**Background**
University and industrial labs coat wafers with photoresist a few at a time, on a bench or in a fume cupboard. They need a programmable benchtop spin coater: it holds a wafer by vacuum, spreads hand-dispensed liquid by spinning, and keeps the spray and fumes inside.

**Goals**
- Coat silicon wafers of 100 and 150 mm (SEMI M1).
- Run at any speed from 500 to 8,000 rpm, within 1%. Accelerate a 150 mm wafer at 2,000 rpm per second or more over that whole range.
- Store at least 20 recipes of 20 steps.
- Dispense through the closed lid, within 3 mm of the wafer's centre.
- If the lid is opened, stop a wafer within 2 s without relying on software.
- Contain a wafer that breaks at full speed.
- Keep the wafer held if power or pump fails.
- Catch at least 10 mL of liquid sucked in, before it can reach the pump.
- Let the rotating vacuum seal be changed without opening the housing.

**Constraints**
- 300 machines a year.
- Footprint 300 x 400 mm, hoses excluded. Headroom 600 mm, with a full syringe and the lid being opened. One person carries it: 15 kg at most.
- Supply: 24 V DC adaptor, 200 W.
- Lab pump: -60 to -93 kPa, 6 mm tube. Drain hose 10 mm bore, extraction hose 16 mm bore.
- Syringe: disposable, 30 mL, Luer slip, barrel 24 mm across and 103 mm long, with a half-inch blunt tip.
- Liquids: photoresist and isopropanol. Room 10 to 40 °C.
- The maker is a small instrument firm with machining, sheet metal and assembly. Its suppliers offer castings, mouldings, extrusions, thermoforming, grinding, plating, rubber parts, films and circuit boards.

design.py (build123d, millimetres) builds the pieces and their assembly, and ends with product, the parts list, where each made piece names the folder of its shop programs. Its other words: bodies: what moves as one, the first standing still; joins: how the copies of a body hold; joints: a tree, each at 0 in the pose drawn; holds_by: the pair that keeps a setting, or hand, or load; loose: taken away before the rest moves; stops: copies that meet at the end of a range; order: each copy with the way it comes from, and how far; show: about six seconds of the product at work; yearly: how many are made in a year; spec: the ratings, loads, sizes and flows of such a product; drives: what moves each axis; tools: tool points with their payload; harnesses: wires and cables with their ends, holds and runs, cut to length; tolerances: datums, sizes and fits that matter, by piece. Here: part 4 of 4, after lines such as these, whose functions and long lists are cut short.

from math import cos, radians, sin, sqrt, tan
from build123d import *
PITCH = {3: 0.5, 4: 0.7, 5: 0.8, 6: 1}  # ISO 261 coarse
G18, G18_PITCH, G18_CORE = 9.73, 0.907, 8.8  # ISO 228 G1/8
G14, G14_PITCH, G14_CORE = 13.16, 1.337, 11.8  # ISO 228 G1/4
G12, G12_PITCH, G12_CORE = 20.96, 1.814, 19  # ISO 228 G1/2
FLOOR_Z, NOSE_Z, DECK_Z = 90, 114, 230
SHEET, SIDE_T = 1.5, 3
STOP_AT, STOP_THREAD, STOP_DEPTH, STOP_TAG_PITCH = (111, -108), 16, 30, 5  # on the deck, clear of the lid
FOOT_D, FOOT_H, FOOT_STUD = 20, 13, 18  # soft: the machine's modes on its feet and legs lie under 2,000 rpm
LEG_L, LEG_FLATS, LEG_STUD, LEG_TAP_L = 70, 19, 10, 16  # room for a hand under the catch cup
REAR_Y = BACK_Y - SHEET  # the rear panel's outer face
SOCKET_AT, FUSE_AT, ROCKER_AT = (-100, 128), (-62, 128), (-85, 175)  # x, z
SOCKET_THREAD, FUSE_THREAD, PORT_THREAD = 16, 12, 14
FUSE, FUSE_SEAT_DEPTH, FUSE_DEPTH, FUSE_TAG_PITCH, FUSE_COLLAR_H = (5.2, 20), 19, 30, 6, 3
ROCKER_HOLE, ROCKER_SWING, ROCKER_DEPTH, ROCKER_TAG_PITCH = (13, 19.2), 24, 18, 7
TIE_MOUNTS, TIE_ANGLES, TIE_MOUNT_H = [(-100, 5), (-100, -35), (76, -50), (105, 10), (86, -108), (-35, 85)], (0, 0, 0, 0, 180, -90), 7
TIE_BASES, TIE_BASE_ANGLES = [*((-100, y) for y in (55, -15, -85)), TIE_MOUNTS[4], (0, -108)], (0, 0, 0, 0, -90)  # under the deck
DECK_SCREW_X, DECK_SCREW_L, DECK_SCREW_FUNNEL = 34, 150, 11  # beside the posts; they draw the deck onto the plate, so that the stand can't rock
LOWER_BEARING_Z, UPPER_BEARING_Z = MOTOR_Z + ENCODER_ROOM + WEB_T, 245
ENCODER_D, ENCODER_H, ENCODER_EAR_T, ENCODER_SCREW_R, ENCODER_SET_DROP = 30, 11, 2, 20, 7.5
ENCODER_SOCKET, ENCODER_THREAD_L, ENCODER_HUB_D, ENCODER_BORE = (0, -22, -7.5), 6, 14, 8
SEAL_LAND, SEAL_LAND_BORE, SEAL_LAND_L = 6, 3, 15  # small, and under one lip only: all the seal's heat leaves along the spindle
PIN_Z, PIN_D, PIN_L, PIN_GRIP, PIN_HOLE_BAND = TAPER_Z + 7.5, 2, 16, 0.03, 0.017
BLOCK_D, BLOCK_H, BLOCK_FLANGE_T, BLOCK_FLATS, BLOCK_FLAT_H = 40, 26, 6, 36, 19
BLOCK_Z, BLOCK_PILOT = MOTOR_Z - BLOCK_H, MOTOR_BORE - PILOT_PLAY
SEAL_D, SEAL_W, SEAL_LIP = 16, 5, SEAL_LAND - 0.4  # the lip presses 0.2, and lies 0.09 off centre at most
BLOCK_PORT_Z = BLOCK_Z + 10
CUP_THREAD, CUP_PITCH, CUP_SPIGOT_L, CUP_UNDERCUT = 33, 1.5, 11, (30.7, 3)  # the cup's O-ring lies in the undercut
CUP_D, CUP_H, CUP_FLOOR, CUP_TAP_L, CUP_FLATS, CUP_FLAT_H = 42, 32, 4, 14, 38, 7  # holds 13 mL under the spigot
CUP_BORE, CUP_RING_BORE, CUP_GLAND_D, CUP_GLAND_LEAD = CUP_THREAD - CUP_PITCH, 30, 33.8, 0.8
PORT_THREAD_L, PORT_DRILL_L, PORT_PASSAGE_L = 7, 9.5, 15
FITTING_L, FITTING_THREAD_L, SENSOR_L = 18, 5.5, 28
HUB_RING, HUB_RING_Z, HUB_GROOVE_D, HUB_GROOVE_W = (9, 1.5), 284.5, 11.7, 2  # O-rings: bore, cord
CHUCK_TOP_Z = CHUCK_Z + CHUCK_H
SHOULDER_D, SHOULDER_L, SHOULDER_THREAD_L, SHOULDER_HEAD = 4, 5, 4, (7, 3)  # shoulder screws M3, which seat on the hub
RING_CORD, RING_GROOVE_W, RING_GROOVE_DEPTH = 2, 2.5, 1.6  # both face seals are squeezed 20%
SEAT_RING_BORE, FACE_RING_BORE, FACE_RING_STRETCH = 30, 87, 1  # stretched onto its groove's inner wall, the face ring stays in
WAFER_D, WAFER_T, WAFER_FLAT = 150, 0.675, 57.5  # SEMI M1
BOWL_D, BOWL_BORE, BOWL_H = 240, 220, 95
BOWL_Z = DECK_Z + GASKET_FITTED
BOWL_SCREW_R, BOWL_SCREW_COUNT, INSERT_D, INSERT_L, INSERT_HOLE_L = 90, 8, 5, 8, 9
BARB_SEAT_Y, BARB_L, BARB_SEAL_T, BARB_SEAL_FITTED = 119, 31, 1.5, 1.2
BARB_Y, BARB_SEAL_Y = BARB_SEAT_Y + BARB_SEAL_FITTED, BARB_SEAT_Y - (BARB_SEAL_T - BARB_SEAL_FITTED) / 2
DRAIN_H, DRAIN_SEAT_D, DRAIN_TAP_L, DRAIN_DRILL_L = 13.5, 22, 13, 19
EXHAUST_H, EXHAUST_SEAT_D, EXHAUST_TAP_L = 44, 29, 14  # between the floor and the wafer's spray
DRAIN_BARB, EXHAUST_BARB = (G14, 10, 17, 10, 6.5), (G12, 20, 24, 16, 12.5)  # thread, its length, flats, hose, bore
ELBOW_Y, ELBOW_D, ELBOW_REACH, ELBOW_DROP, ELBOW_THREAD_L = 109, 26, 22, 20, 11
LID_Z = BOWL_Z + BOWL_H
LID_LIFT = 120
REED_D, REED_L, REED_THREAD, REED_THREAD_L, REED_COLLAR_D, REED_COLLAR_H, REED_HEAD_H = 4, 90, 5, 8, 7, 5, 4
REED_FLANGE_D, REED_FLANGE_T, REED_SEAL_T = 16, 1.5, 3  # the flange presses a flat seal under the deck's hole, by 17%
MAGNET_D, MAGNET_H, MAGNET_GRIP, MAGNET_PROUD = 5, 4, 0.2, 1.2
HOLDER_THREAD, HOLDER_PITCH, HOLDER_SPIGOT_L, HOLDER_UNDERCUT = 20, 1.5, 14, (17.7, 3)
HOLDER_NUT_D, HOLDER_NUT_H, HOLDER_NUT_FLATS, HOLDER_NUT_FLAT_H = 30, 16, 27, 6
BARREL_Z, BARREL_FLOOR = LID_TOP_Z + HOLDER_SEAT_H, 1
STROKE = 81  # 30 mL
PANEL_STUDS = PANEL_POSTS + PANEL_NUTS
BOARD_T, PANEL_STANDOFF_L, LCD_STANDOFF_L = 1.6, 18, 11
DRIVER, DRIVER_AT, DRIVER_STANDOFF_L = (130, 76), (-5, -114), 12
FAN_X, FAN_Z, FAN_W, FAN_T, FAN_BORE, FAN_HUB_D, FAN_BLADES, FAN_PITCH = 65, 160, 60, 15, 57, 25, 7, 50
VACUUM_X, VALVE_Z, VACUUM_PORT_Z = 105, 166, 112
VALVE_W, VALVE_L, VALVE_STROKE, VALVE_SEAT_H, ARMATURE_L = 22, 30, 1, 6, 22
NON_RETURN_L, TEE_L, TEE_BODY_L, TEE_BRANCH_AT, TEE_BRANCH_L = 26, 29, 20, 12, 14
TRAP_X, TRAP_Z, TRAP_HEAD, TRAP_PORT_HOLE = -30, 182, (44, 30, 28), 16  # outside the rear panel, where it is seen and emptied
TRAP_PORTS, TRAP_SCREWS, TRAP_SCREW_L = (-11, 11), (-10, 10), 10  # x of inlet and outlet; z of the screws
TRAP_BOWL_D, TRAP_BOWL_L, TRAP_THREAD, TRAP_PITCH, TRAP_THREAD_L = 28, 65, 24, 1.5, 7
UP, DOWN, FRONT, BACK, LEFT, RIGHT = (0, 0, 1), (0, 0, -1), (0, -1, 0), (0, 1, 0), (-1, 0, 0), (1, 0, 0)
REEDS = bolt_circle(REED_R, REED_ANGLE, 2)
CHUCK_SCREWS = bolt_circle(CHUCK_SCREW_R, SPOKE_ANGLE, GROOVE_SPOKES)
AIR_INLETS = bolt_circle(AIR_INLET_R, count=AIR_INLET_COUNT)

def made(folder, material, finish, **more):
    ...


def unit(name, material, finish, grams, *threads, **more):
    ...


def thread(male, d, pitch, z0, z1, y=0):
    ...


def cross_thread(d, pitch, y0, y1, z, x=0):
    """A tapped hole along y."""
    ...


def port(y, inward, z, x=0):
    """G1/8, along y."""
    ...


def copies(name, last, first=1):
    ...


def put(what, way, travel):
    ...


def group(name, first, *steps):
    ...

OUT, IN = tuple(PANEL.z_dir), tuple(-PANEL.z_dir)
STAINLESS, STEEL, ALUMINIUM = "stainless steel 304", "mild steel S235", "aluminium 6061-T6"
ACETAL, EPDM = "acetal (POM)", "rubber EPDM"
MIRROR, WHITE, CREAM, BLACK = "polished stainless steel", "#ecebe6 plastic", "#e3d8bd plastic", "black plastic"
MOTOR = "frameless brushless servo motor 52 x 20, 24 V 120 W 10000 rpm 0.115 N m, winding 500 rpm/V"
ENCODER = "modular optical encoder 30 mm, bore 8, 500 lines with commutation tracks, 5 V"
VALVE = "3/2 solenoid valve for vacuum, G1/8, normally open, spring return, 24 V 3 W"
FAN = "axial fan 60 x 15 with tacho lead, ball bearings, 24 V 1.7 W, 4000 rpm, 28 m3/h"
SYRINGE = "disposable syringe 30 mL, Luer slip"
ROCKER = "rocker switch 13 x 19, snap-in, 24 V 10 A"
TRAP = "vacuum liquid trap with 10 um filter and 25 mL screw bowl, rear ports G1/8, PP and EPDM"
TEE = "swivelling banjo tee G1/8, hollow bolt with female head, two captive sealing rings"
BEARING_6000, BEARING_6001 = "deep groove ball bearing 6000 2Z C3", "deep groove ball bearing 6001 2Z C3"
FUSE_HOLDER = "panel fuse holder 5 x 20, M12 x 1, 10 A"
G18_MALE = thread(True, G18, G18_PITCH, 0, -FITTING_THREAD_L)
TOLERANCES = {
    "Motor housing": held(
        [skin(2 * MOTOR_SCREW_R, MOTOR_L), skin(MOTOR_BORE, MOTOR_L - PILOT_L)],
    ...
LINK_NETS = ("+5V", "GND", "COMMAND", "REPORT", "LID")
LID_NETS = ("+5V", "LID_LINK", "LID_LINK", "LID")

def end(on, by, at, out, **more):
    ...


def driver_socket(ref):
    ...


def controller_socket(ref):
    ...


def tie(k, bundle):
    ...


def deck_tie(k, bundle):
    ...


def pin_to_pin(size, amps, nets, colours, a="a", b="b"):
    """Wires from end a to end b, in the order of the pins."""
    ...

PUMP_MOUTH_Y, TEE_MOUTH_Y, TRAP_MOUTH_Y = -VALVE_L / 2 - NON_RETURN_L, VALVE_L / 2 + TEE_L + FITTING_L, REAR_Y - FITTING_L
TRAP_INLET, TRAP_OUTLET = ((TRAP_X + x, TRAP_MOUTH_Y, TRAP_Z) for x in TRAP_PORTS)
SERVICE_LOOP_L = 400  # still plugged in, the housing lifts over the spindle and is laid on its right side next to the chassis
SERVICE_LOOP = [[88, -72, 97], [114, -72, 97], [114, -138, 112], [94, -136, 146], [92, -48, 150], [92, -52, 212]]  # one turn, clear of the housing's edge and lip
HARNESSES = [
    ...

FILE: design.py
    {"name": "Lid", "after": "Lid reed switch-1",
     "ends": {**{name: end(f"Lid reed switch-{k}", "lead", (*REEDS[k - 1], BOWL_Z - REED_COLLAR_H - REED_FLANGE_T - REED_HEAD_H), DOWN, row=BACK, pitch=1.4)
                 for k, name in ((1, "rear"), (2, "front"))},
              "stop": end("Stop button-1", "solder", (*STOP_AT, DECK_Z - STOP_DEPTH), DOWN, row=BACK, pitch=STOP_TAG_PITCH), "b": controller_socket("J4")},
     "holds": {**{f"t{k}": deck_tie(k, 2.4) for k in (1, 2, 3, 5)}, "y": {"at": [72, -88, 194], "along": LEFT}},
     "runs": [["rear", 60, "t1", 72, "t2", 72, "t3", 95, "b"], ["front", 36, "y", 86, "t5", 100, "b"], ["stop", 55, "y"]],
     "wires": [*([net, lead, f"b.{k}", "AWG26 white", 0.01] for k, (net, lead) in enumerate(zip(LID_NETS, ("rear.1", "rear.2", "front.1", "stop.2")), 1)),
               ["STOP_LINK", "front.2", "stop.1", "AWG26 white", 0.01]]},
    {"name": "Panel link", "after": "Rear panel screw-1",
     "ends": {"a": driver_socket("J7"), "b": controller_socket("J1")},
     "holds": {"t": tie(5, 4), "s": deck_tie(4, 4)},
     "runs": [{"via": ["a", 68, "t", SERVICE_LOOP_L, *SERVICE_LOOP, "s", 90, "b"], "cover": "sleeve"}],
     "wires": pin_to_pin("AWG26", 0.2, LINK_NETS, "red black yellow green white")},
]

product = {
    "name": "Programmable benchtop spin coater",
    "yearly": 300,
    "pieces": {
        "Hood": made("hood", STAINLESS, MIRROR),
        "Right side": made("right_side", STAINLESS, MIRROR),
        "Left side": made("left_side", STAINLESS, MIRROR),
        "Chassis tray": made("chassis_tray", STEEL, "zinc steel"),
        "Rear panel": made("rear_panel", STAINLESS, "stainless steel"),
        "Valve bracket": made("valve_bracket", STAINLESS, "stainless steel"),
        "Drive base": made("drive_base", STEEL, "zinc steel"),
        "Post": made("post", ALUMINIUM, "aluminium"),
        "Motor plate": made("motor_plate", ALUMINIUM, "aluminium"),
        "Lead grommet": made("lead_grommet", "rubber NBR", "black rubber"),
        "Motor housing": made("motor_housing", ALUMINIUM, "black anodised aluminium"),
        "Spindle nose": made("spindle_nose", ALUMINIUM, "anodised aluminium"),
        "Spindle": made("spindle", "stainless steel 420", "stainless steel"),
        "Slinger": made("slinger", "PP", WHITE),
        "Vacuum block": made("vacuum_block", ALUMINIUM, "anodised aluminium",
                             threads=[port(BLOCK_FLATS / 2, -1, BLOCK_PORT_Z - BLOCK_Z), thread(True, CUP_THREAD, CUP_PITCH, -CUP_UNDERCUT[1], -CUP_SPIGOT_L)]),
        "Catch cup": made("catch_cup", "PP", WHITE, threads=[thread(False, CUP_THREAD, CUP_PITCH, -CUP_UNDERCUT[1], -CUP_TAP_L)]),
        "Hatch cover": made("hatch_cover", STAINLESS, "stainless steel"),
        "Leg": made("leg", "stainless steel 303", "stainless steel", threads=[thread(True, 6, PITCH[6], LEG_L, LEG_L + LEG_STUD)]),
        "Chuck hub": made("chuck_hub", "stainless steel 303", "stainless steel"),
        "Chuck": made("chuck", "PTFE", "white plastic"),
        "Bowl": made("bowl", "PP", WHITE, threads=[cross_thread(G14, G14_PITCH, BARB_SEAT_Y, BARB_SEAT_Y - DRAIN_TAP_L, DRAIN_H),
                                                   cross_thread(G12, G12_PITCH, BARB_SEAT_Y, BOWL_BORE / 2, EXHAUST_H)]),
        "Bowl boss": made("bowl_boss", "PP", WHITE),
        "Bowl gasket": made("bowl_gasket", "foam", "black rubber"),  # EPDM sponge, as is the panel gasket
        "Lid": made("lid", "PP", "#78787d translucent plastic"),  # stops a broken wafer, and stands the solvents as the bowl does
        "Syringe holder": made("syringe_holder", ACETAL, CREAM, threads=[thread(True, HOLDER_THREAD, HOLDER_PITCH, -HOLDER_UNDERCUT[1], -HOLDER_SPIGOT_L)]),
        "Holder nut": made("holder_nut", ACETAL, CREAM, threads=[thread(False, HOLDER_THREAD, HOLDER_PITCH, 0, HOLDER_NUT_H)]),
        "Panel carrier": made("panel_carrier", ALUMINIUM, "anodised aluminium"),
        "Panel gasket": made("panel_gasket", "foam", "black rubber"),
        "Keypad overlay": made("keypad_overlay", "PET", "#263c7a plastic"),
        "Keypad spacer": made("keypad_spacer", "PET", "white plastic"),
        "Dome locator": made("dome_locator", "PET", "white plastic"),
        "Display window": made("display_window", "acrylic", "clear"),
        "Key board": made("key_board", "FR4", "#1f6b3a plastic"),
        "Controller board": made("controller_board", "FR4", "#1f6b3a plastic"),
        "Driver board": made("driver_board", "FR4", "#1f6b3a plastic"),
        "Heat spreader": made("heat_spreader", ALUMINIUM, "aluminium"),
        "Thermal pad": made("thermal_pad", "silicone", "grey rubber"),  # ceramic-filled gap filler, 3 W/m K

        **{name: {"bought": "ISO7380 M5x8", "finish": "stainless steel"}
           for name in ("Front screw", "Side screw", "Rear screw", "Rear panel screw")},
        **{name: {"bought": "ISO7380 M5x10", "finish": "stainless steel"} for name in ("Base screw", "Bracket screw", "Spreader screw", "Cover screw")},
        **{name: {"bought": "ISO7045 M3x5"} for name in ("Tie mount screw", "Resistor screw")},
        **{name: {"bought": "ISO7045 M3x6"} for name in ("Encoder screw", "Driver screw", "Controller screw", "Display screw")},
        **{name: {"bought": "CLINCH M5"} for name in ("Hood clinch nut", "Rear clinch nut", "Bracket clinch nut")},  # the hard grade for 304, as are the deck's
        **{name: {"bought": "ISO4762 M4x12"} for name in ("Nose screw", "Block screw", "Mount screw with thread lock")},
        "Panel stud": {"bought": "STUD M3x8"},
        **{name: {"bought": "ISO10642 M6x20"} for name in ("Post screw", "Plate screw")},
        "Deck screw": {"bought": f"ISO4762 M6x{DECK_SCREW_L}"},
        "Deck washer": {"bought": "ISO7089 M6"},
        "Chuck wave washer": {"bought": "DIN137 M4", "finish": "stainless steel"},
        **{name: {"bought": "ISO7380 M4x10", "finish": "stainless steel"} for name in ("Bowl screw", "Trap screw")},
        **{name: {"bought": "ISO7089 M4", "finish": "stainless steel"} for name in ("Bowl washer", "Chuck washer")},
        "Bowl insert": {"bought": "INSERT M4x8"},
        "Fan screw": {"bought": "ISO7380 M4x25", "finish": "stainless steel"},
        "Fan nut": {"bought": "ISO10511 M4"},
        "Valve screw": {"bought": "ISO7045 M3x25"},
        "Encoder set screw": {"bought": "ISO4026 M3x3"},
        "Panel nut": {"bought": "ISO4032 M3"},
        "Earth stud": {"bought": "STUD M4x16"},
        "Earth nut": {"bought": "ISO4032 M4"},
        **{name: {"bought": "CLINCH M6"} for name in ("Foot clinch nut", "Deck clinch nut")},
        "Foot lock nut": {"bought": "ISO4035 M6"},
        "Driver standoff": {"bought": f"STANDOFF M3x{DRIVER_STANDOFF_L}"},
        "Drive pin": {"bought": f"ISO2338 {PIN_D}x{PIN_L}", "finish": "stainless steel"},
        "Lid magnet": {"bought": f"MAGNET {MAGNET_D}x{MAGNET_H}"},
        "Hub O-ring": {"bought": f"ORING {HUB_RING[0]}x{HUB_RING[1]}", "material": EPDM},
        "Seat O-ring": {"bought": f"ORING {SEAT_RING_BORE}x{RING_CORD}", "material": EPDM},
        "Cup O-ring": {"bought": f"ORING {CUP_RING_BORE}x{RING_CORD}", "material": EPDM},
        "Face O-ring": {"bought": f"ORING {FACE_RING_BORE}x{RING_CORD}", "material": EPDM},  # 50 Shore A, so that the vacuum draws the wafer flat

        "Levelling foot": unit("rubber buffer 20 x 13, 40 Shore A, 60 N/mm, steel stud M6 x 18", "steel", "black rubber", 12, thread(True, 6, 1, FOOT_H, FOOT_H + FOOT_STUD)),
        "Chuck screw": unit(f"shoulder screw {SHOULDER_D} x {SHOULDER_L}, thread M3 x {SHOULDER_THREAD_L}, hexagon socket, A2", "stainless steel", "stainless steel", 1.5,
                            thread(True, 3, PITCH[3], 0, -SHOULDER_THREAD_L)),
        "Lower bearing inner ring": unit(BEARING_6000, "bearing steel 100Cr6", "steel", 5),
        "Lower bearing outer ring": unit(BEARING_6000, "bearing steel 100Cr6", "steel", 14),
        "Upper bearing inner ring": unit(BEARING_6001, "bearing steel 100Cr6", "steel", 6),
        "Upper bearing outer ring": unit(BEARING_6001, "bearing steel 100Cr6", "steel", 16),
        "Bearing circlip": unit("circlip DIN 472 26 x 1.2", "spring steel", "blackened steel", 1.6, flexible=True),
        "Spindle circlip": unit("circlip DIN 471 10 x 1", "spring steel", "blackened steel", 0.4, flexible=True),
        "Neck V-ring": unit("V-ring seal VA-40, EPDM", EPDM, "black rubber", 4),
        "Panel standoff": unit("hexagon spacer M3 x 18, female", "brass", "brass", 3, thread(False, 3, 0.5, 0, PANEL_STANDOFF_L)),
        "Display standoff": unit("hexagon spacer M3 x 11, female", "brass", "brass", 2, thread(False, 3, 0.5, 0, LCD_STANDOFF_L)),
        "Bowl spacer": unit("round spacer 4.3 x 9 x 1", "stainless steel", "stainless steel", 0.4),
        "Panel spacer": unit("round spacer 3.2 x 7 x 1", "stainless steel", "stainless steel", 0.2),
        "Tie mount": unit("cable tie saddle for an M3 screw", "PA6", "white plastic", 1),
        "Tie base": unit("self-adhesive cable tie base 19 x 19", "PA6", "white plastic", 1),
        "Motor stator": unit(MOTOR, "steel", "copper", 260),
        "Motor rotor": unit(MOTOR, "steel", "blackened steel", 70),
        "Wave spring": unit("wave spring 22 x 27.6 x 0.3 for bearing preload, 3.2 free, 40 N at 2", "spring steel", "blackened steel", 0.7, flexible=True),
        "Encoder case": unit(ENCODER, "PBT-GF30", BLACK, 12),
        "Encoder disc": unit(ENCODER, "aluminium", "aluminium", 3, cross_thread(3, 0.5, ENCODER_BORE / 2, ENCODER_HUB_D / 2, -ENCODER_SET_DROP)),
        "Lip seal": unit(f"rotary shaft seal {SEAL_LAND} x {SEAL_D} x {SEAL_W}, EPDM with PTFE lip", EPDM, "black rubber", 1),
        "Seal circlip": unit("circlip DIN 472 16 x 1", "spring steel", "blackened steel", 0.7, flexible=True),
        "Hose fitting": unit("push-in fitting G1/8 for 6 mm hose, EPDM seals", "brass", "nickel", 12, G18_MALE),
        "Non-return fitting": unit("push-in non-return fitting G1/8 for 6 mm hose, for vacuum, free toward the hose", "brass", "nickel", 17, G18_MALE),
        "Sensor tee": unit(TEE, "brass", "nickel", 21, port(-TEE_BRANCH_L, 1, TEE_BRANCH_AT)),
        "Tee bolt": unit(TEE, "brass", "nickel", 21, G18_MALE, thread(False, G18, G18_PITCH, TEE_L, TEE_L - PORT_THREAD_L)),
        "Vacuum sensor": unit("vacuum sensor 0 to -100 kPa, G1/8, 5 V", "stainless steel", "stainless steel", 35, G18_MALE),
        "Valve body": unit(VALVE, "aluminium", "dark grey paint", 115, port(-VALVE_L / 2, 1, 0), port(VALVE_L / 2, -1, 0)),
        "Valve armature": unit(VALVE, "stainless steel 430", "stainless steel", 9),
        "Trap head": unit(TRAP, "PP", WHITE, 34, *(port(0, 1, 0, x) for x in TRAP_PORTS), *(cross_thread(4, PITCH[4], 0, TRAP_SCREW_L, z) for z in TRAP_SCREWS),
                          thread(True, TRAP_THREAD, TRAP_PITCH, -TRAP_HEAD[2] / 2, -TRAP_HEAD[2] / 2 - TRAP_THREAD_L, y=TRAP_HEAD[1] / 2)),
        "Trap bowl": unit(TRAP, "PP", "clear", 10, thread(False, TRAP_THREAD, TRAP_PITCH, 0, -TRAP_THREAD_L - TRAP_PITCH)),
        "Vacuum port": unit("push-in bulkhead union for 6 mm hose, M14 x 1", "brass", "nickel", 26, thread(True, PORT_THREAD, 1, 0, -19)),
        "Vacuum port nut": unit("panel nut M14 x 1", "brass", "nickel", 3, thread(False, PORT_THREAD, 1, 0, 4)),
        "Drain barb": unit("hose barb G1/4 for 10 mm hose", "PP", WHITE, 3, thread(True, G14, G14_PITCH, 0, -DRAIN_BARB[1])),
        "Exhaust barb": unit("hose barb G1/2 for 16 mm hose, long thread", "PP", WHITE, 8, thread(True, G12, G12_PITCH, 0, -EXHAUST_BARB[1])),
        "Exhaust elbow": unit("elbow G1/2, female", "PP", WHITE, 8, cross_thread(G12, G12_PITCH, 0, -ELBOW_THREAD_L, 0)),
        "Drain seal": unit("flat gasket for G1/4, EPDM", EPDM, "black rubber", 0.2),
        "Exhaust seal": unit("flat gasket for G1/2, EPDM", EPDM, "black rubber", 0.3),
        "Deck seal": unit(f"flat gasket {REED_COLLAR_D} x {REED_FLANGE_D} x {REED_SEAL_T}, EPDM, 50 Shore A", EPDM, "black rubber", 0.6),
        "Fan case": unit(FAN, "PBT-GF30", BLACK, 30),
        "Fan rotor": unit(FAN, "PBT-GF30", BLACK, 12),
        "Power socket": unit("round panel socket, 3 pins, M16 x 1, 24 V 10 A", "zinc", "nickel", 11, thread(True, SOCKET_THREAD, 1, 0, -9)),
        "Socket nut": unit("panel nut M16 x 1", "brass", "nickel", 3, thread(False, SOCKET_THREAD, 1, 0, 3)),
        "Fuse holder": unit(FUSE_HOLDER, "bakelite", BLACK, 5, thread(True, FUSE_THREAD, 1, 0, -10), thread(False, 9, 1, FUSE_COLLAR_H, -4)),
        "Fuse cap": unit("screw cap of the fuse holder", "bakelite", BLACK, 2, thread(True, 9, 1, 0, -6)),
        "Fuse holder nut": unit("panel nut M12 x 1", "brass", "nickel", 2, thread(False, FUSE_THREAD, 1, 0, 3)),
        "Fuse": unit("fuse 5 x 20, T 8 A", "ceramic", "white plastic", 1),
        "Power switch case": unit(ROCKER, "PA6", BLACK, 4),
        "Power switch rocker": unit(ROCKER, "PA6", "#b02a22 plastic", 1),
        "Stop button": unit("emergency stop button M16 x 1, head 29 mm, latching, turn to release, one break contact, sealed to the panel", "PA6", "#b02a22 plastic", 20,
                            thread(True, STOP_THREAD, 1, 0, -10)),
        "Stop button nut": unit("panel nut M16 x 1", "brass", "nickel", 3, thread(False, STOP_THREAD, 1, 0, 3)),
        "Lid reed switch": unit("reed switch in a sealed stem with M5 foot and flange, normally open, closes at 5 mm and opens at 8, 30 V 0.5 A", "brass", "nickel", 10,
                                thread(True, REED_THREAD, PITCH[REED_THREAD], 0, REED_THREAD_L)),
        "Brake resistor": unit("aluminium-housed resistor 2.7 ohm 50 W with thermal cut-out 130 C", "aluminium", "brass", 32),
        "Display": unit("graphic LCD module 128 x 64, serial, 5 V 0.3 W", "glass", "#939c8c plastic", 48),
        "Key dome": unit("snap dome 10 mm with actuator, 2.5 N", "stainless spring steel 301", "nickel", 0.08),
        "Syringe barrel": unit(SYRINGE, "PP", "clear", 10),
        "Syringe plunger": unit(SYRINGE, "PP", "#f1e9df plastic", 7),
        "Syringe stopper": unit(SYRINGE, "rubber", "#f1e9df rubber", 3.5),
        "Dispensing tip": unit("blunt dispensing tip 18 gauge x 1/2 inch, Luer", "PP", "#6aa86a plastic", 0.3),
        "Wafer": unit("silicon wafer 150 mm", "silicon", "#4a4d68 paint", 27, prop=True),
    },
    "bodies": {
        "frame": ["Chassis tray-1"],
        "spindle": ["Spindle-1", "Motor rotor-1", "Lower bearing inner ring-1", "Upper bearing inner ring-1", "Encoder disc-1",
                    "Encoder set screw-1", "Spindle circlip-1", "Slinger-1", "Drive pin-1", "Chuck hub-1", "Hub O-ring-1", "Chuck-1", "Seat O-ring-1",
                    *(copy for name in ("Chuck washer", "Chuck wave washer", "Chuck screw") for copy in copies(name, len(CHUCK_SCREWS))), "Face O-ring-1", "Wafer-1"],
        "lid": ["Lid-1", *copies("Lid magnet", 2), "Syringe holder-1", "Holder nut-1", "Syringe barrel-1", "Dispensing tip-1"],
        "plunger": ["Syringe plunger-1", "Syringe stopper-1"],
        "armature": ["Valve armature-1"],
        "rocker": ["Power switch rocker-1"],
        "impeller": ["Fan rotor-1"],
    },
    "joins": [
        ["Right side-1", "Hood-1", "weld"],  # TIG, dressed and polished
        ["Left side-1", "Hood-1", "weld"],
        ["Bowl boss-1", "Bowl-1", "weld"],  # hot gas, with PP rod
        *[[name, "Chassis tray-1", "press"] for name in copies("Foot clinch nut", 4) + copies("Driver standoff", 4) + ["Earth stud-1"]],
        *[[name, "Hood-1", "press"] for name in copies("Hood clinch nut", 3) + copies("Deck clinch nut", 4)],
        *[[name, "Rear panel-1", "press"] for name in copies("Rear clinch nut", 7)],
        *[[name, "Valve bracket-1", "press"] for name in copies("Bracket clinch nut", 2)],
        *[[name, "Panel carrier-1", "press"] for name in copies("Panel stud", len(PANEL_STUDS))],
        *[[name, "Bowl-1", "press"] for name in copies("Bowl insert", BOWL_SCREW_COUNT)],  # knurled, and melted in
        ["Lip seal-1", "Vacuum block-1", "press"],
        *[[name, "Spindle-1", "press"]
          for name in ("Lower bearing inner ring-1", "Upper bearing inner ring-1", "Slinger-1")],  # the slinger on a knurl
        ["Drive pin-1", "Spindle-1", "press"],  # with retaining compound, which seals its holes against the vacuum
        ["Motor rotor-1", "Spindle-1", "glue"],  # retaining compound, against a shoulder
        ["Motor stator-1", "Motor housing-1", "glue"],  # likewise
        ["Lead grommet-1", "Motor housing-1", "press"],
        *[[name, "Hood-1", "glue"] for name in copies("Tie base", len(TIE_BASES))],
        ["Neck V-ring-1", "Spindle nose-1", "press"],  # stretched on
        *[[name, "Lid-1", "press"] for name in copies("Lid magnet", 2)],
        ["Chuck-1", "Chuck hub-1", "press"],  # and held down by the wave washers; the two are balanced together
        ["Chuck hub-1", "Spindle-1", "press"],  # wedged on its taper by hand, drawn further on by the vacuum, and driven by the pin
        ["Wafer-1", "Chuck-1", "rests"],  # the vacuum holds it on the face O-ring
        ["Power switch case-1", "Rear panel-1", "snap"],
        ["Syringe barrel-1", "Syringe holder-1", "press"],  # pushed by hand between two springy fingers, down to a shoulder
        ["Dispensing tip-1", "Syringe barrel-1", "press"],
        ["Key board-1", "Panel carrier-1", "glue"],  # the keypad's layers carry transfer adhesive
        ["Dome locator-1", "Key board-1", "glue"],
        ["Keypad spacer-1", "Dome locator-1", "glue"],
        ["Keypad overlay-1", "Keypad spacer-1", "glue"],
        ["Display window-1", "Keypad overlay-1", "glue"],
        ["Thermal pad-1", "Heat spreader-1", "glue"],  # clings by its own tack, and the board clamps it
    ],
    "joints": [
        {"name": "spin", "type": "hinge", "on": "frame", "moves": "spindle", "at": [0, 0, UPPER_BEARING_Z], "axis": UP},
        {"name": "lid", "type": "slide", "on": "frame", "moves": "lid", "at": [0, 0, LID_Z], "axis": UP, "range": [0, LID_LIFT], "loose": True},  # comes right off
        {"name": "dispense", "type": "slide", "on": "lid", "moves": "plunger", "at": [0, 0, BARREL_Z], "axis": UP, "range": [0, STROKE],
         "holds_by": ["Syringe stopper-1", "Syringe barrel-1"]},
        {"name": "valve", "type": "slide", "on": "frame", "moves": "armature", "at": [VACUUM_X, 0, VALVE_Z + VALVE_SEAT_H], "axis": DOWN, "range": [0, VALVE_STROKE]},
        {"name": "power", "type": "hinge", "on": "frame", "moves": "rocker", "at": [ROCKER_AT[0], REAR_Y, ROCKER_AT[1]], "axis": RIGHT,
         "range": [0, ROCKER_SWING], "holds_by": ["Power switch rocker-1", "Power switch case-1"]},
        {"name": "fan", "type": "hinge", "on": "frame", "moves": "impeller", "at": [FAN_X, REAR_Y - SHEET - FAN_T / 2, FAN_Z], "axis": FRONT},
    ],
    "stops": [
        {"joint": "lid", "at": 0, "between": ["Lid-1", "Bowl-1"]},
        {"joint": "dispense", "at": 0, "between": ["Syringe stopper-1", "Syringe barrel-1"]},
        {"joint": "dispense", "at": STROKE, "between": ["Syringe plunger-1", "Syringe barrel-1"]},
        {"joint": "valve", "at": 0, "between": ["Valve armature-1", "Valve body-1"]},
        {"joint": "valve", "at": VALVE_STROKE, "between": ["Valve armature-1", "Valve body-1"]},
    ],
    "drives": [
        {"joint": "spin", "by": ["Motor stator-1", "Motor rotor-1"], "rated": 0.115, "peak": 0.3, "speed": 60000, "brake": False},
        {"joint": "valve", "by": ["Valve body-1", "Valve armature-1"], "rated": 6, "peak": 6, "speed": 50, "brake": False},
        {"joint": "fan", "by": ["Fan case-1", "Fan rotor-1"], "rated": 0.002, "peak": 0.004, "speed": 24000, "brake": False},
    ],
    "tools": [{"on": "Chuck-1", "at": [0, 0, CHUCK_TOP_Z], "payload_kg": 0.1}],  # a 150 mm glass disc, 2.3 thick
    "harnesses": HARNESSES,
    "tolerances": TOLERANCES,
    "order": [
        {"put": ["Chassis tray-1"]},
        put(copies("Foot clinch nut", 4), UP, 10),
        put(copies("Driver standoff", 4) + ["Earth stud-1"], DOWN, 20),
        *[step for k in range(1, 5) for step in (
            group(f"foot {k}", f"Levelling foot-{k}", put(f"Foot lock nut-{k}", UP, 25)), put(f"Leg-{k}", DOWN, 25), put(f"@foot {k}", DOWN, 25))],
        put("Earth nut-1", UP, 20),
        put(copies("Tie mount", len(TIE_MOUNTS)) + ["Brake resistor-1", "Heat spreader-1"], UP, 30),
        put(copies("Tie mount screw", len(TIE_MOUNTS)) + copies("Resistor screw", 2), UP, 20),
        put(copies("Spreader screw", 2), DOWN, 15),
        put("Thermal pad-1", UP, 20),
        put("Driver board-1", UP, 30),
        put(copies("Driver screw", 4), UP, 15),

        group("rotor", "Spindle-1",
              put("Motor rotor-1", DOWN, 80),
              put(["Upper bearing inner ring-1", "Upper bearing outer ring-1"], UP, 60)),
        group("vacuum joint", "Vacuum block-1",
              put("Lip seal-1", UP, 20),
              put("Seal circlip-1", UP, 10),
              put("Cup O-ring-1", DOWN, 15),
              put("Hose fitting-1", BACK, 30)),
        # All screws of stand, drive and chuck, and the encoder's set screw, are fitted with medium thread lock.
        group("stand", "Drive base-1",
              put(copies("Post", 4), UP, 20),
              put(copies("Post screw", 4), DOWN, 30)),
        group("drive", "Motor housing-1",
              put(["Lower bearing inner ring-1", "Lower bearing outer ring-1"], UP, 60),
              put("Bearing circlip-1", UP, 50),
              put("Motor stator-1", UP, 50),
              put("Lead grommet-1", FRONT, 10),
              put("@rotor", UP, 100),  # pressed in against a sleeve under the inner ring
              put("Spindle circlip-1", DOWN, 35),
              put("Wave spring-1", UP, 50),
              put("Spindle nose-1", UP, 100),
              put(copies("Nose screw", 4), UP, 25),
              put(["Encoder case-1", "Encoder disc-1"], DOWN, 40),
              put(copies("Encoder screw", 2), DOWN, 30),
              put("Encoder set screw-1", BACK, 45),
              put("Motor plate-1", UP, 90),
              put(copies("Mount screw with thread lock", 4), UP, 30),
              put("Slinger-1", UP, 45),
              put("Drive pin-1", LEFT, 25),
              put("@stand", DOWN, 120),
              put(copies("Plate screw", 4), UP, 30)),
        put("@drive", UP, 40),
        put(copies("Base screw", 4), DOWN, 15),  # drawn tight once the deck screws have lined the stand up with the housing
        put("@vacuum joint", DOWN, 60),  # through the hatch, as in service
        put(copies("Block screw", 4), DOWN, 60),
        put("Catch cup-1", DOWN, 30),

        group("sensor", ["Sensor tee-1", "Tee bolt-1"],
              put("Vacuum sensor-1", UP, 15)),
        group("valve", "Valve bracket-1",
              put(copies("Bracket clinch nut", 2), UP, 10),
              put(["Valve body-1", "Valve armature-1"], RIGHT, 20),
              put(copies("Valve screw", 2), RIGHT, 35),
              put("Non-return fitting-1", FRONT, 15),
              put("@sensor", BACK, 15),  # held upright; only the bolt turns
              put("Hose fitting-4", BACK, 15)),
        put("@valve", UP, 40),
        put(copies("Bracket screw", 2), DOWN, 15),

        group("trap", "Trap head-1",
              put(copies("Hose fitting", 3, 2), FRONT, 15)),
        group("rear", "Rear panel-1",
              put(copies("Rear clinch nut", 3), UP, 10),
              put(copies("Rear clinch nut", 5, 4), FRONT, 10),
              put("Rear clinch nut-6", RIGHT, 10),
              put("Rear clinch nut-7", LEFT, 10),
              put(["Power socket-1", "Fuse holder-1", "Vacuum port-1"], BACK, 40),
              put(["Socket nut-1", "Fuse holder nut-1", "Vacuum port nut-1"], FRONT, 40),
              put(["Power switch case-1", "Power switch rocker-1"], BACK, 30),
              put(["Fan case-1", "Fan rotor-1"], FRONT, 30),
              put(copies("Fan screw", 4), BACK, 30),
              put(copies("Fan nut", 4), FRONT, 15),
              put("@trap", BACK, 25),
              put(copies("Trap screw", 2), FRONT, 30),
              put("Trap bowl-1", DOWN, 25),
              put("Fuse-1", BACK, 30),
              put("Fuse cap-1", BACK, 15)),
        put("@rear", BACK, 110),
        put(copies("Rear panel screw", 3), DOWN, 15),
        put("Earth nut-2", UP, 20),
        put("Earth nut-3", UP, 20),

        group("keypad", "Panel carrier-1",
              put(copies("Panel stud", len(PANEL_STUDS)), OUT, 15),
              put("Key board-1", OUT, 10),
              put("Dome locator-1", OUT, 10),
              put("Keypad spacer-1", OUT, 10),
              put(copies("Key dome", 8) + ["Display window-1"], OUT, 10),
              put("Keypad overlay-1", OUT, 10)),
        group("controller", "Controller board-1",
              put(copies("Display standoff", 4), OUT, 10),
              put(copies("Display screw", 4), IN, 15),
              put("Display-1", OUT, 20),
              put(copies("Display screw", 8, 5), OUT, 15)),
        group("bowl", "Bowl-1",
              put("Bowl boss-1", UP, 110),
              put(copies("Bowl insert", BOWL_SCREW_COUNT), DOWN, 15),
              put(["Exhaust seal-1", "Drain seal-1"], BACK, 10),
              put("Drain barb-1", BACK, 15),
              put("Exhaust barb-1", BACK, 25),
              put("Exhaust elbow-1", FRONT, 15)),
        *[group(f"probe {k}", f"Lid reed switch-{k}", put(f"Deck seal-{k}", UP, 100)) for k in (1, 2)],
        group("housing", "Hood-1",
              put("Right side-1", RIGHT, 20),
              put("Left side-1", LEFT, 20),
              put(copies("Hood clinch nut", 3) + copies("Deck clinch nut", 4), UP, 10),
              put(copies("Tie base", len(TIE_BASES)), DOWN, 15),
              put("Stop button-1", UP, 40),
              put("Stop button nut-1", DOWN, 40),
              put("Panel gasket-1", OUT, 10),
              put(copies("Panel spacer", len(PANEL_STUDS)), OUT, 10),
              put("@keypad", OUT, 20),
              put(copies("Panel nut", 4) + copies("Panel standoff", 4), IN, 15),
              put("@controller", IN, 30),
              put(copies("Controller screw", 4), IN, 15),
              put("Bowl gasket-1", UP, 10),
              put(copies("Bowl spacer", BOWL_SCREW_COUNT), UP, 10),
              put("@bowl", UP, 20),
              put(copies("Bowl washer", BOWL_SCREW_COUNT), DOWN, 10),
              put(copies("Bowl screw", BOWL_SCREW_COUNT), DOWN, 20),
              *[put(f"@probe {k}", DOWN, 100) for k in (1, 2)]),
        put("@housing", UP, 210),
        put(copies("Front screw", 3), DOWN, 15),
        put("Side screw-1", RIGHT, 15),
        put("Side screw-2", LEFT, 15),
        put(copies("Rear screw", 2), BACK, 15),
        put(copies("Deck washer", 4), DOWN, 10),
        put(copies("Deck screw", 4), DOWN, DECK_SCREW_L + 10),  # with the machine on its side, to 3 N m
        put("Hatch cover-1", DOWN, 15),
        put(copies("Cover screw", 2), DOWN, 15),
        put("Neck V-ring-1", UP, 50),

        group("chuck", "Chuck-1",
              put("Seat O-ring-1", DOWN, 10),
              put("Chuck hub-1", DOWN, 10),
              *[put(copies(name, len(CHUCK_SCREWS)), UP, 15) for name in ("Chuck washer", "Chuck wave washer", "Chuck screw")],
              put("Hub O-ring-1", DOWN, 25),
              put("Face O-ring-1", UP, 10)),
        put("@chuck", UP, 70),
        put("Wafer-1", UP, 40),
        group("syringe", ["Syringe barrel-1", "Syringe stopper-1", "Syringe plunger-1"],
              put("Dispensing tip-1", DOWN, 10)),
        group("lid", "Lid-1",
              put(copies("Lid magnet", 2), DOWN, 10),
              put("Syringe holder-1", UP, 25),
              put("Holder nut-1", DOWN, 15),
              put("@syringe", UP, 70)),
        put("@lid", UP, 40),
    ],
    "show": [
        {"move": {"power": ROCKER_SWING, "valve": VALVE_STROKE, "fan": 360, "lid": 100, "dispense": 45}, "seconds": 1.2},  # vent, open, fill the syringe
        {"move": {"valve": 0, "spin": 360, "fan": 1440}, "seconds": 1.2},  # vacuum on, one turn by hand to check the centring
        {"move": {"lid": 0, "fan": 2160}, "seconds": 0.8},
        {"move": {"dispense": 0, "spin": 1080, "fan": 3240}, "seconds": 1.2, "steady": True},  # dispense and spread
        {"move": {"spin": 3690, "fan": 4140}, "seconds": 1, "steady": True},  # thin and dry
        {"move": {"valve": VALVE_STROKE, "lid": 100, "fan": 5040}, "seconds": 1},
    ],
    "spec": {
        "size": [260, 350, 396 + LEG_L],  # without the side screws' heads
        "grams": 12300,
        "volts": 24,
        "watts": 145,
        "rpm": 10000,
        "wafer": WAFER_D,
        "loads": [{"joint": "spin", "newton_metres": 0.3}, {"joint": "dispense", "newtons": 30}],  # the motor's peak; a thumb
        "range_c": [10, 40],
        "mbar": 83,  # -93 kPa
        "vacuum": ["Chuck-1", "Chuck hub-1", "Spindle-1", "Vacuum block-1", "Catch cup-1", "Trap head-1", "Trap bowl-1"],
        "wetted": ["Bowl-1", "Bowl boss-1", "Lid-1", "Syringe holder-1", "Holder nut-1", "Chuck-1", "Chuck hub-1", "Face O-ring-1", "Seat O-ring-1", "Hub O-ring-1",
                   "Slinger-1", "Neck V-ring-1", "Spindle-1", "Spindle nose-1", "Drain barb-1", "Drain seal-1", "Exhaust barb-1", "Exhaust seal-1", "Exhaust elbow-1",
                   "Lip seal-1", "Vacuum block-1", "Catch cup-1", "Cup O-ring-1", "Trap head-1", "Trap bowl-1", "Syringe barrel-1", "Syringe stopper-1", "Dispensing tip-1"],
        "meets": ["photoresist", "isopropanol"],
        "flows": [
            {"of": "vacuum", "bar": 0.93, "in": [0, 0, CHUCK_TOP_Z - 2], "out": [0, BLOCK_FLATS / 2 + FITTING_L - 2, BLOCK_PORT_Z]},
            {"of": "vacuum", "bar": 0.93, "in": [TRAP_INLET[0], TRAP_MOUTH_Y + 2, TRAP_Z], "out": [TRAP_OUTLET[0], TRAP_MOUTH_Y + 2, TRAP_Z]},
            {"of": "vacuum", "bar": 0.93, "in": [VACUUM_X, TEE_MOUTH_Y - 2, VALVE_Z], "out": [VACUUM_X, PUMP_MOUTH_Y + 2, VALVE_Z],
             "open": {"valve": 0}, "shut": {"valve": VALVE_STROKE}},
            {"of": "isopropanol", "in": [0, (WAFER_D + BOWL_BORE) / 4, CHUCK_TOP_Z], "out": [0, BARB_Y + BARB_L - 2, BOWL_Z + DRAIN_H]},
            {"of": "air", "in": [*AIR_INLETS[0], LID_Z], "out": [0, BARB_Y + BARB_L - 2, BOWL_Z + EXHAUST_H]},
        ],
        "mates": [["Chuck-1", "wafer chuck 100", [0, 0, CHUCK_TOP_Z], UP], ["Vacuum block-1", "G1/8"], ["Bowl-1", "G1/4"], ["Bowl-1", "G1/2"]],
    },
}
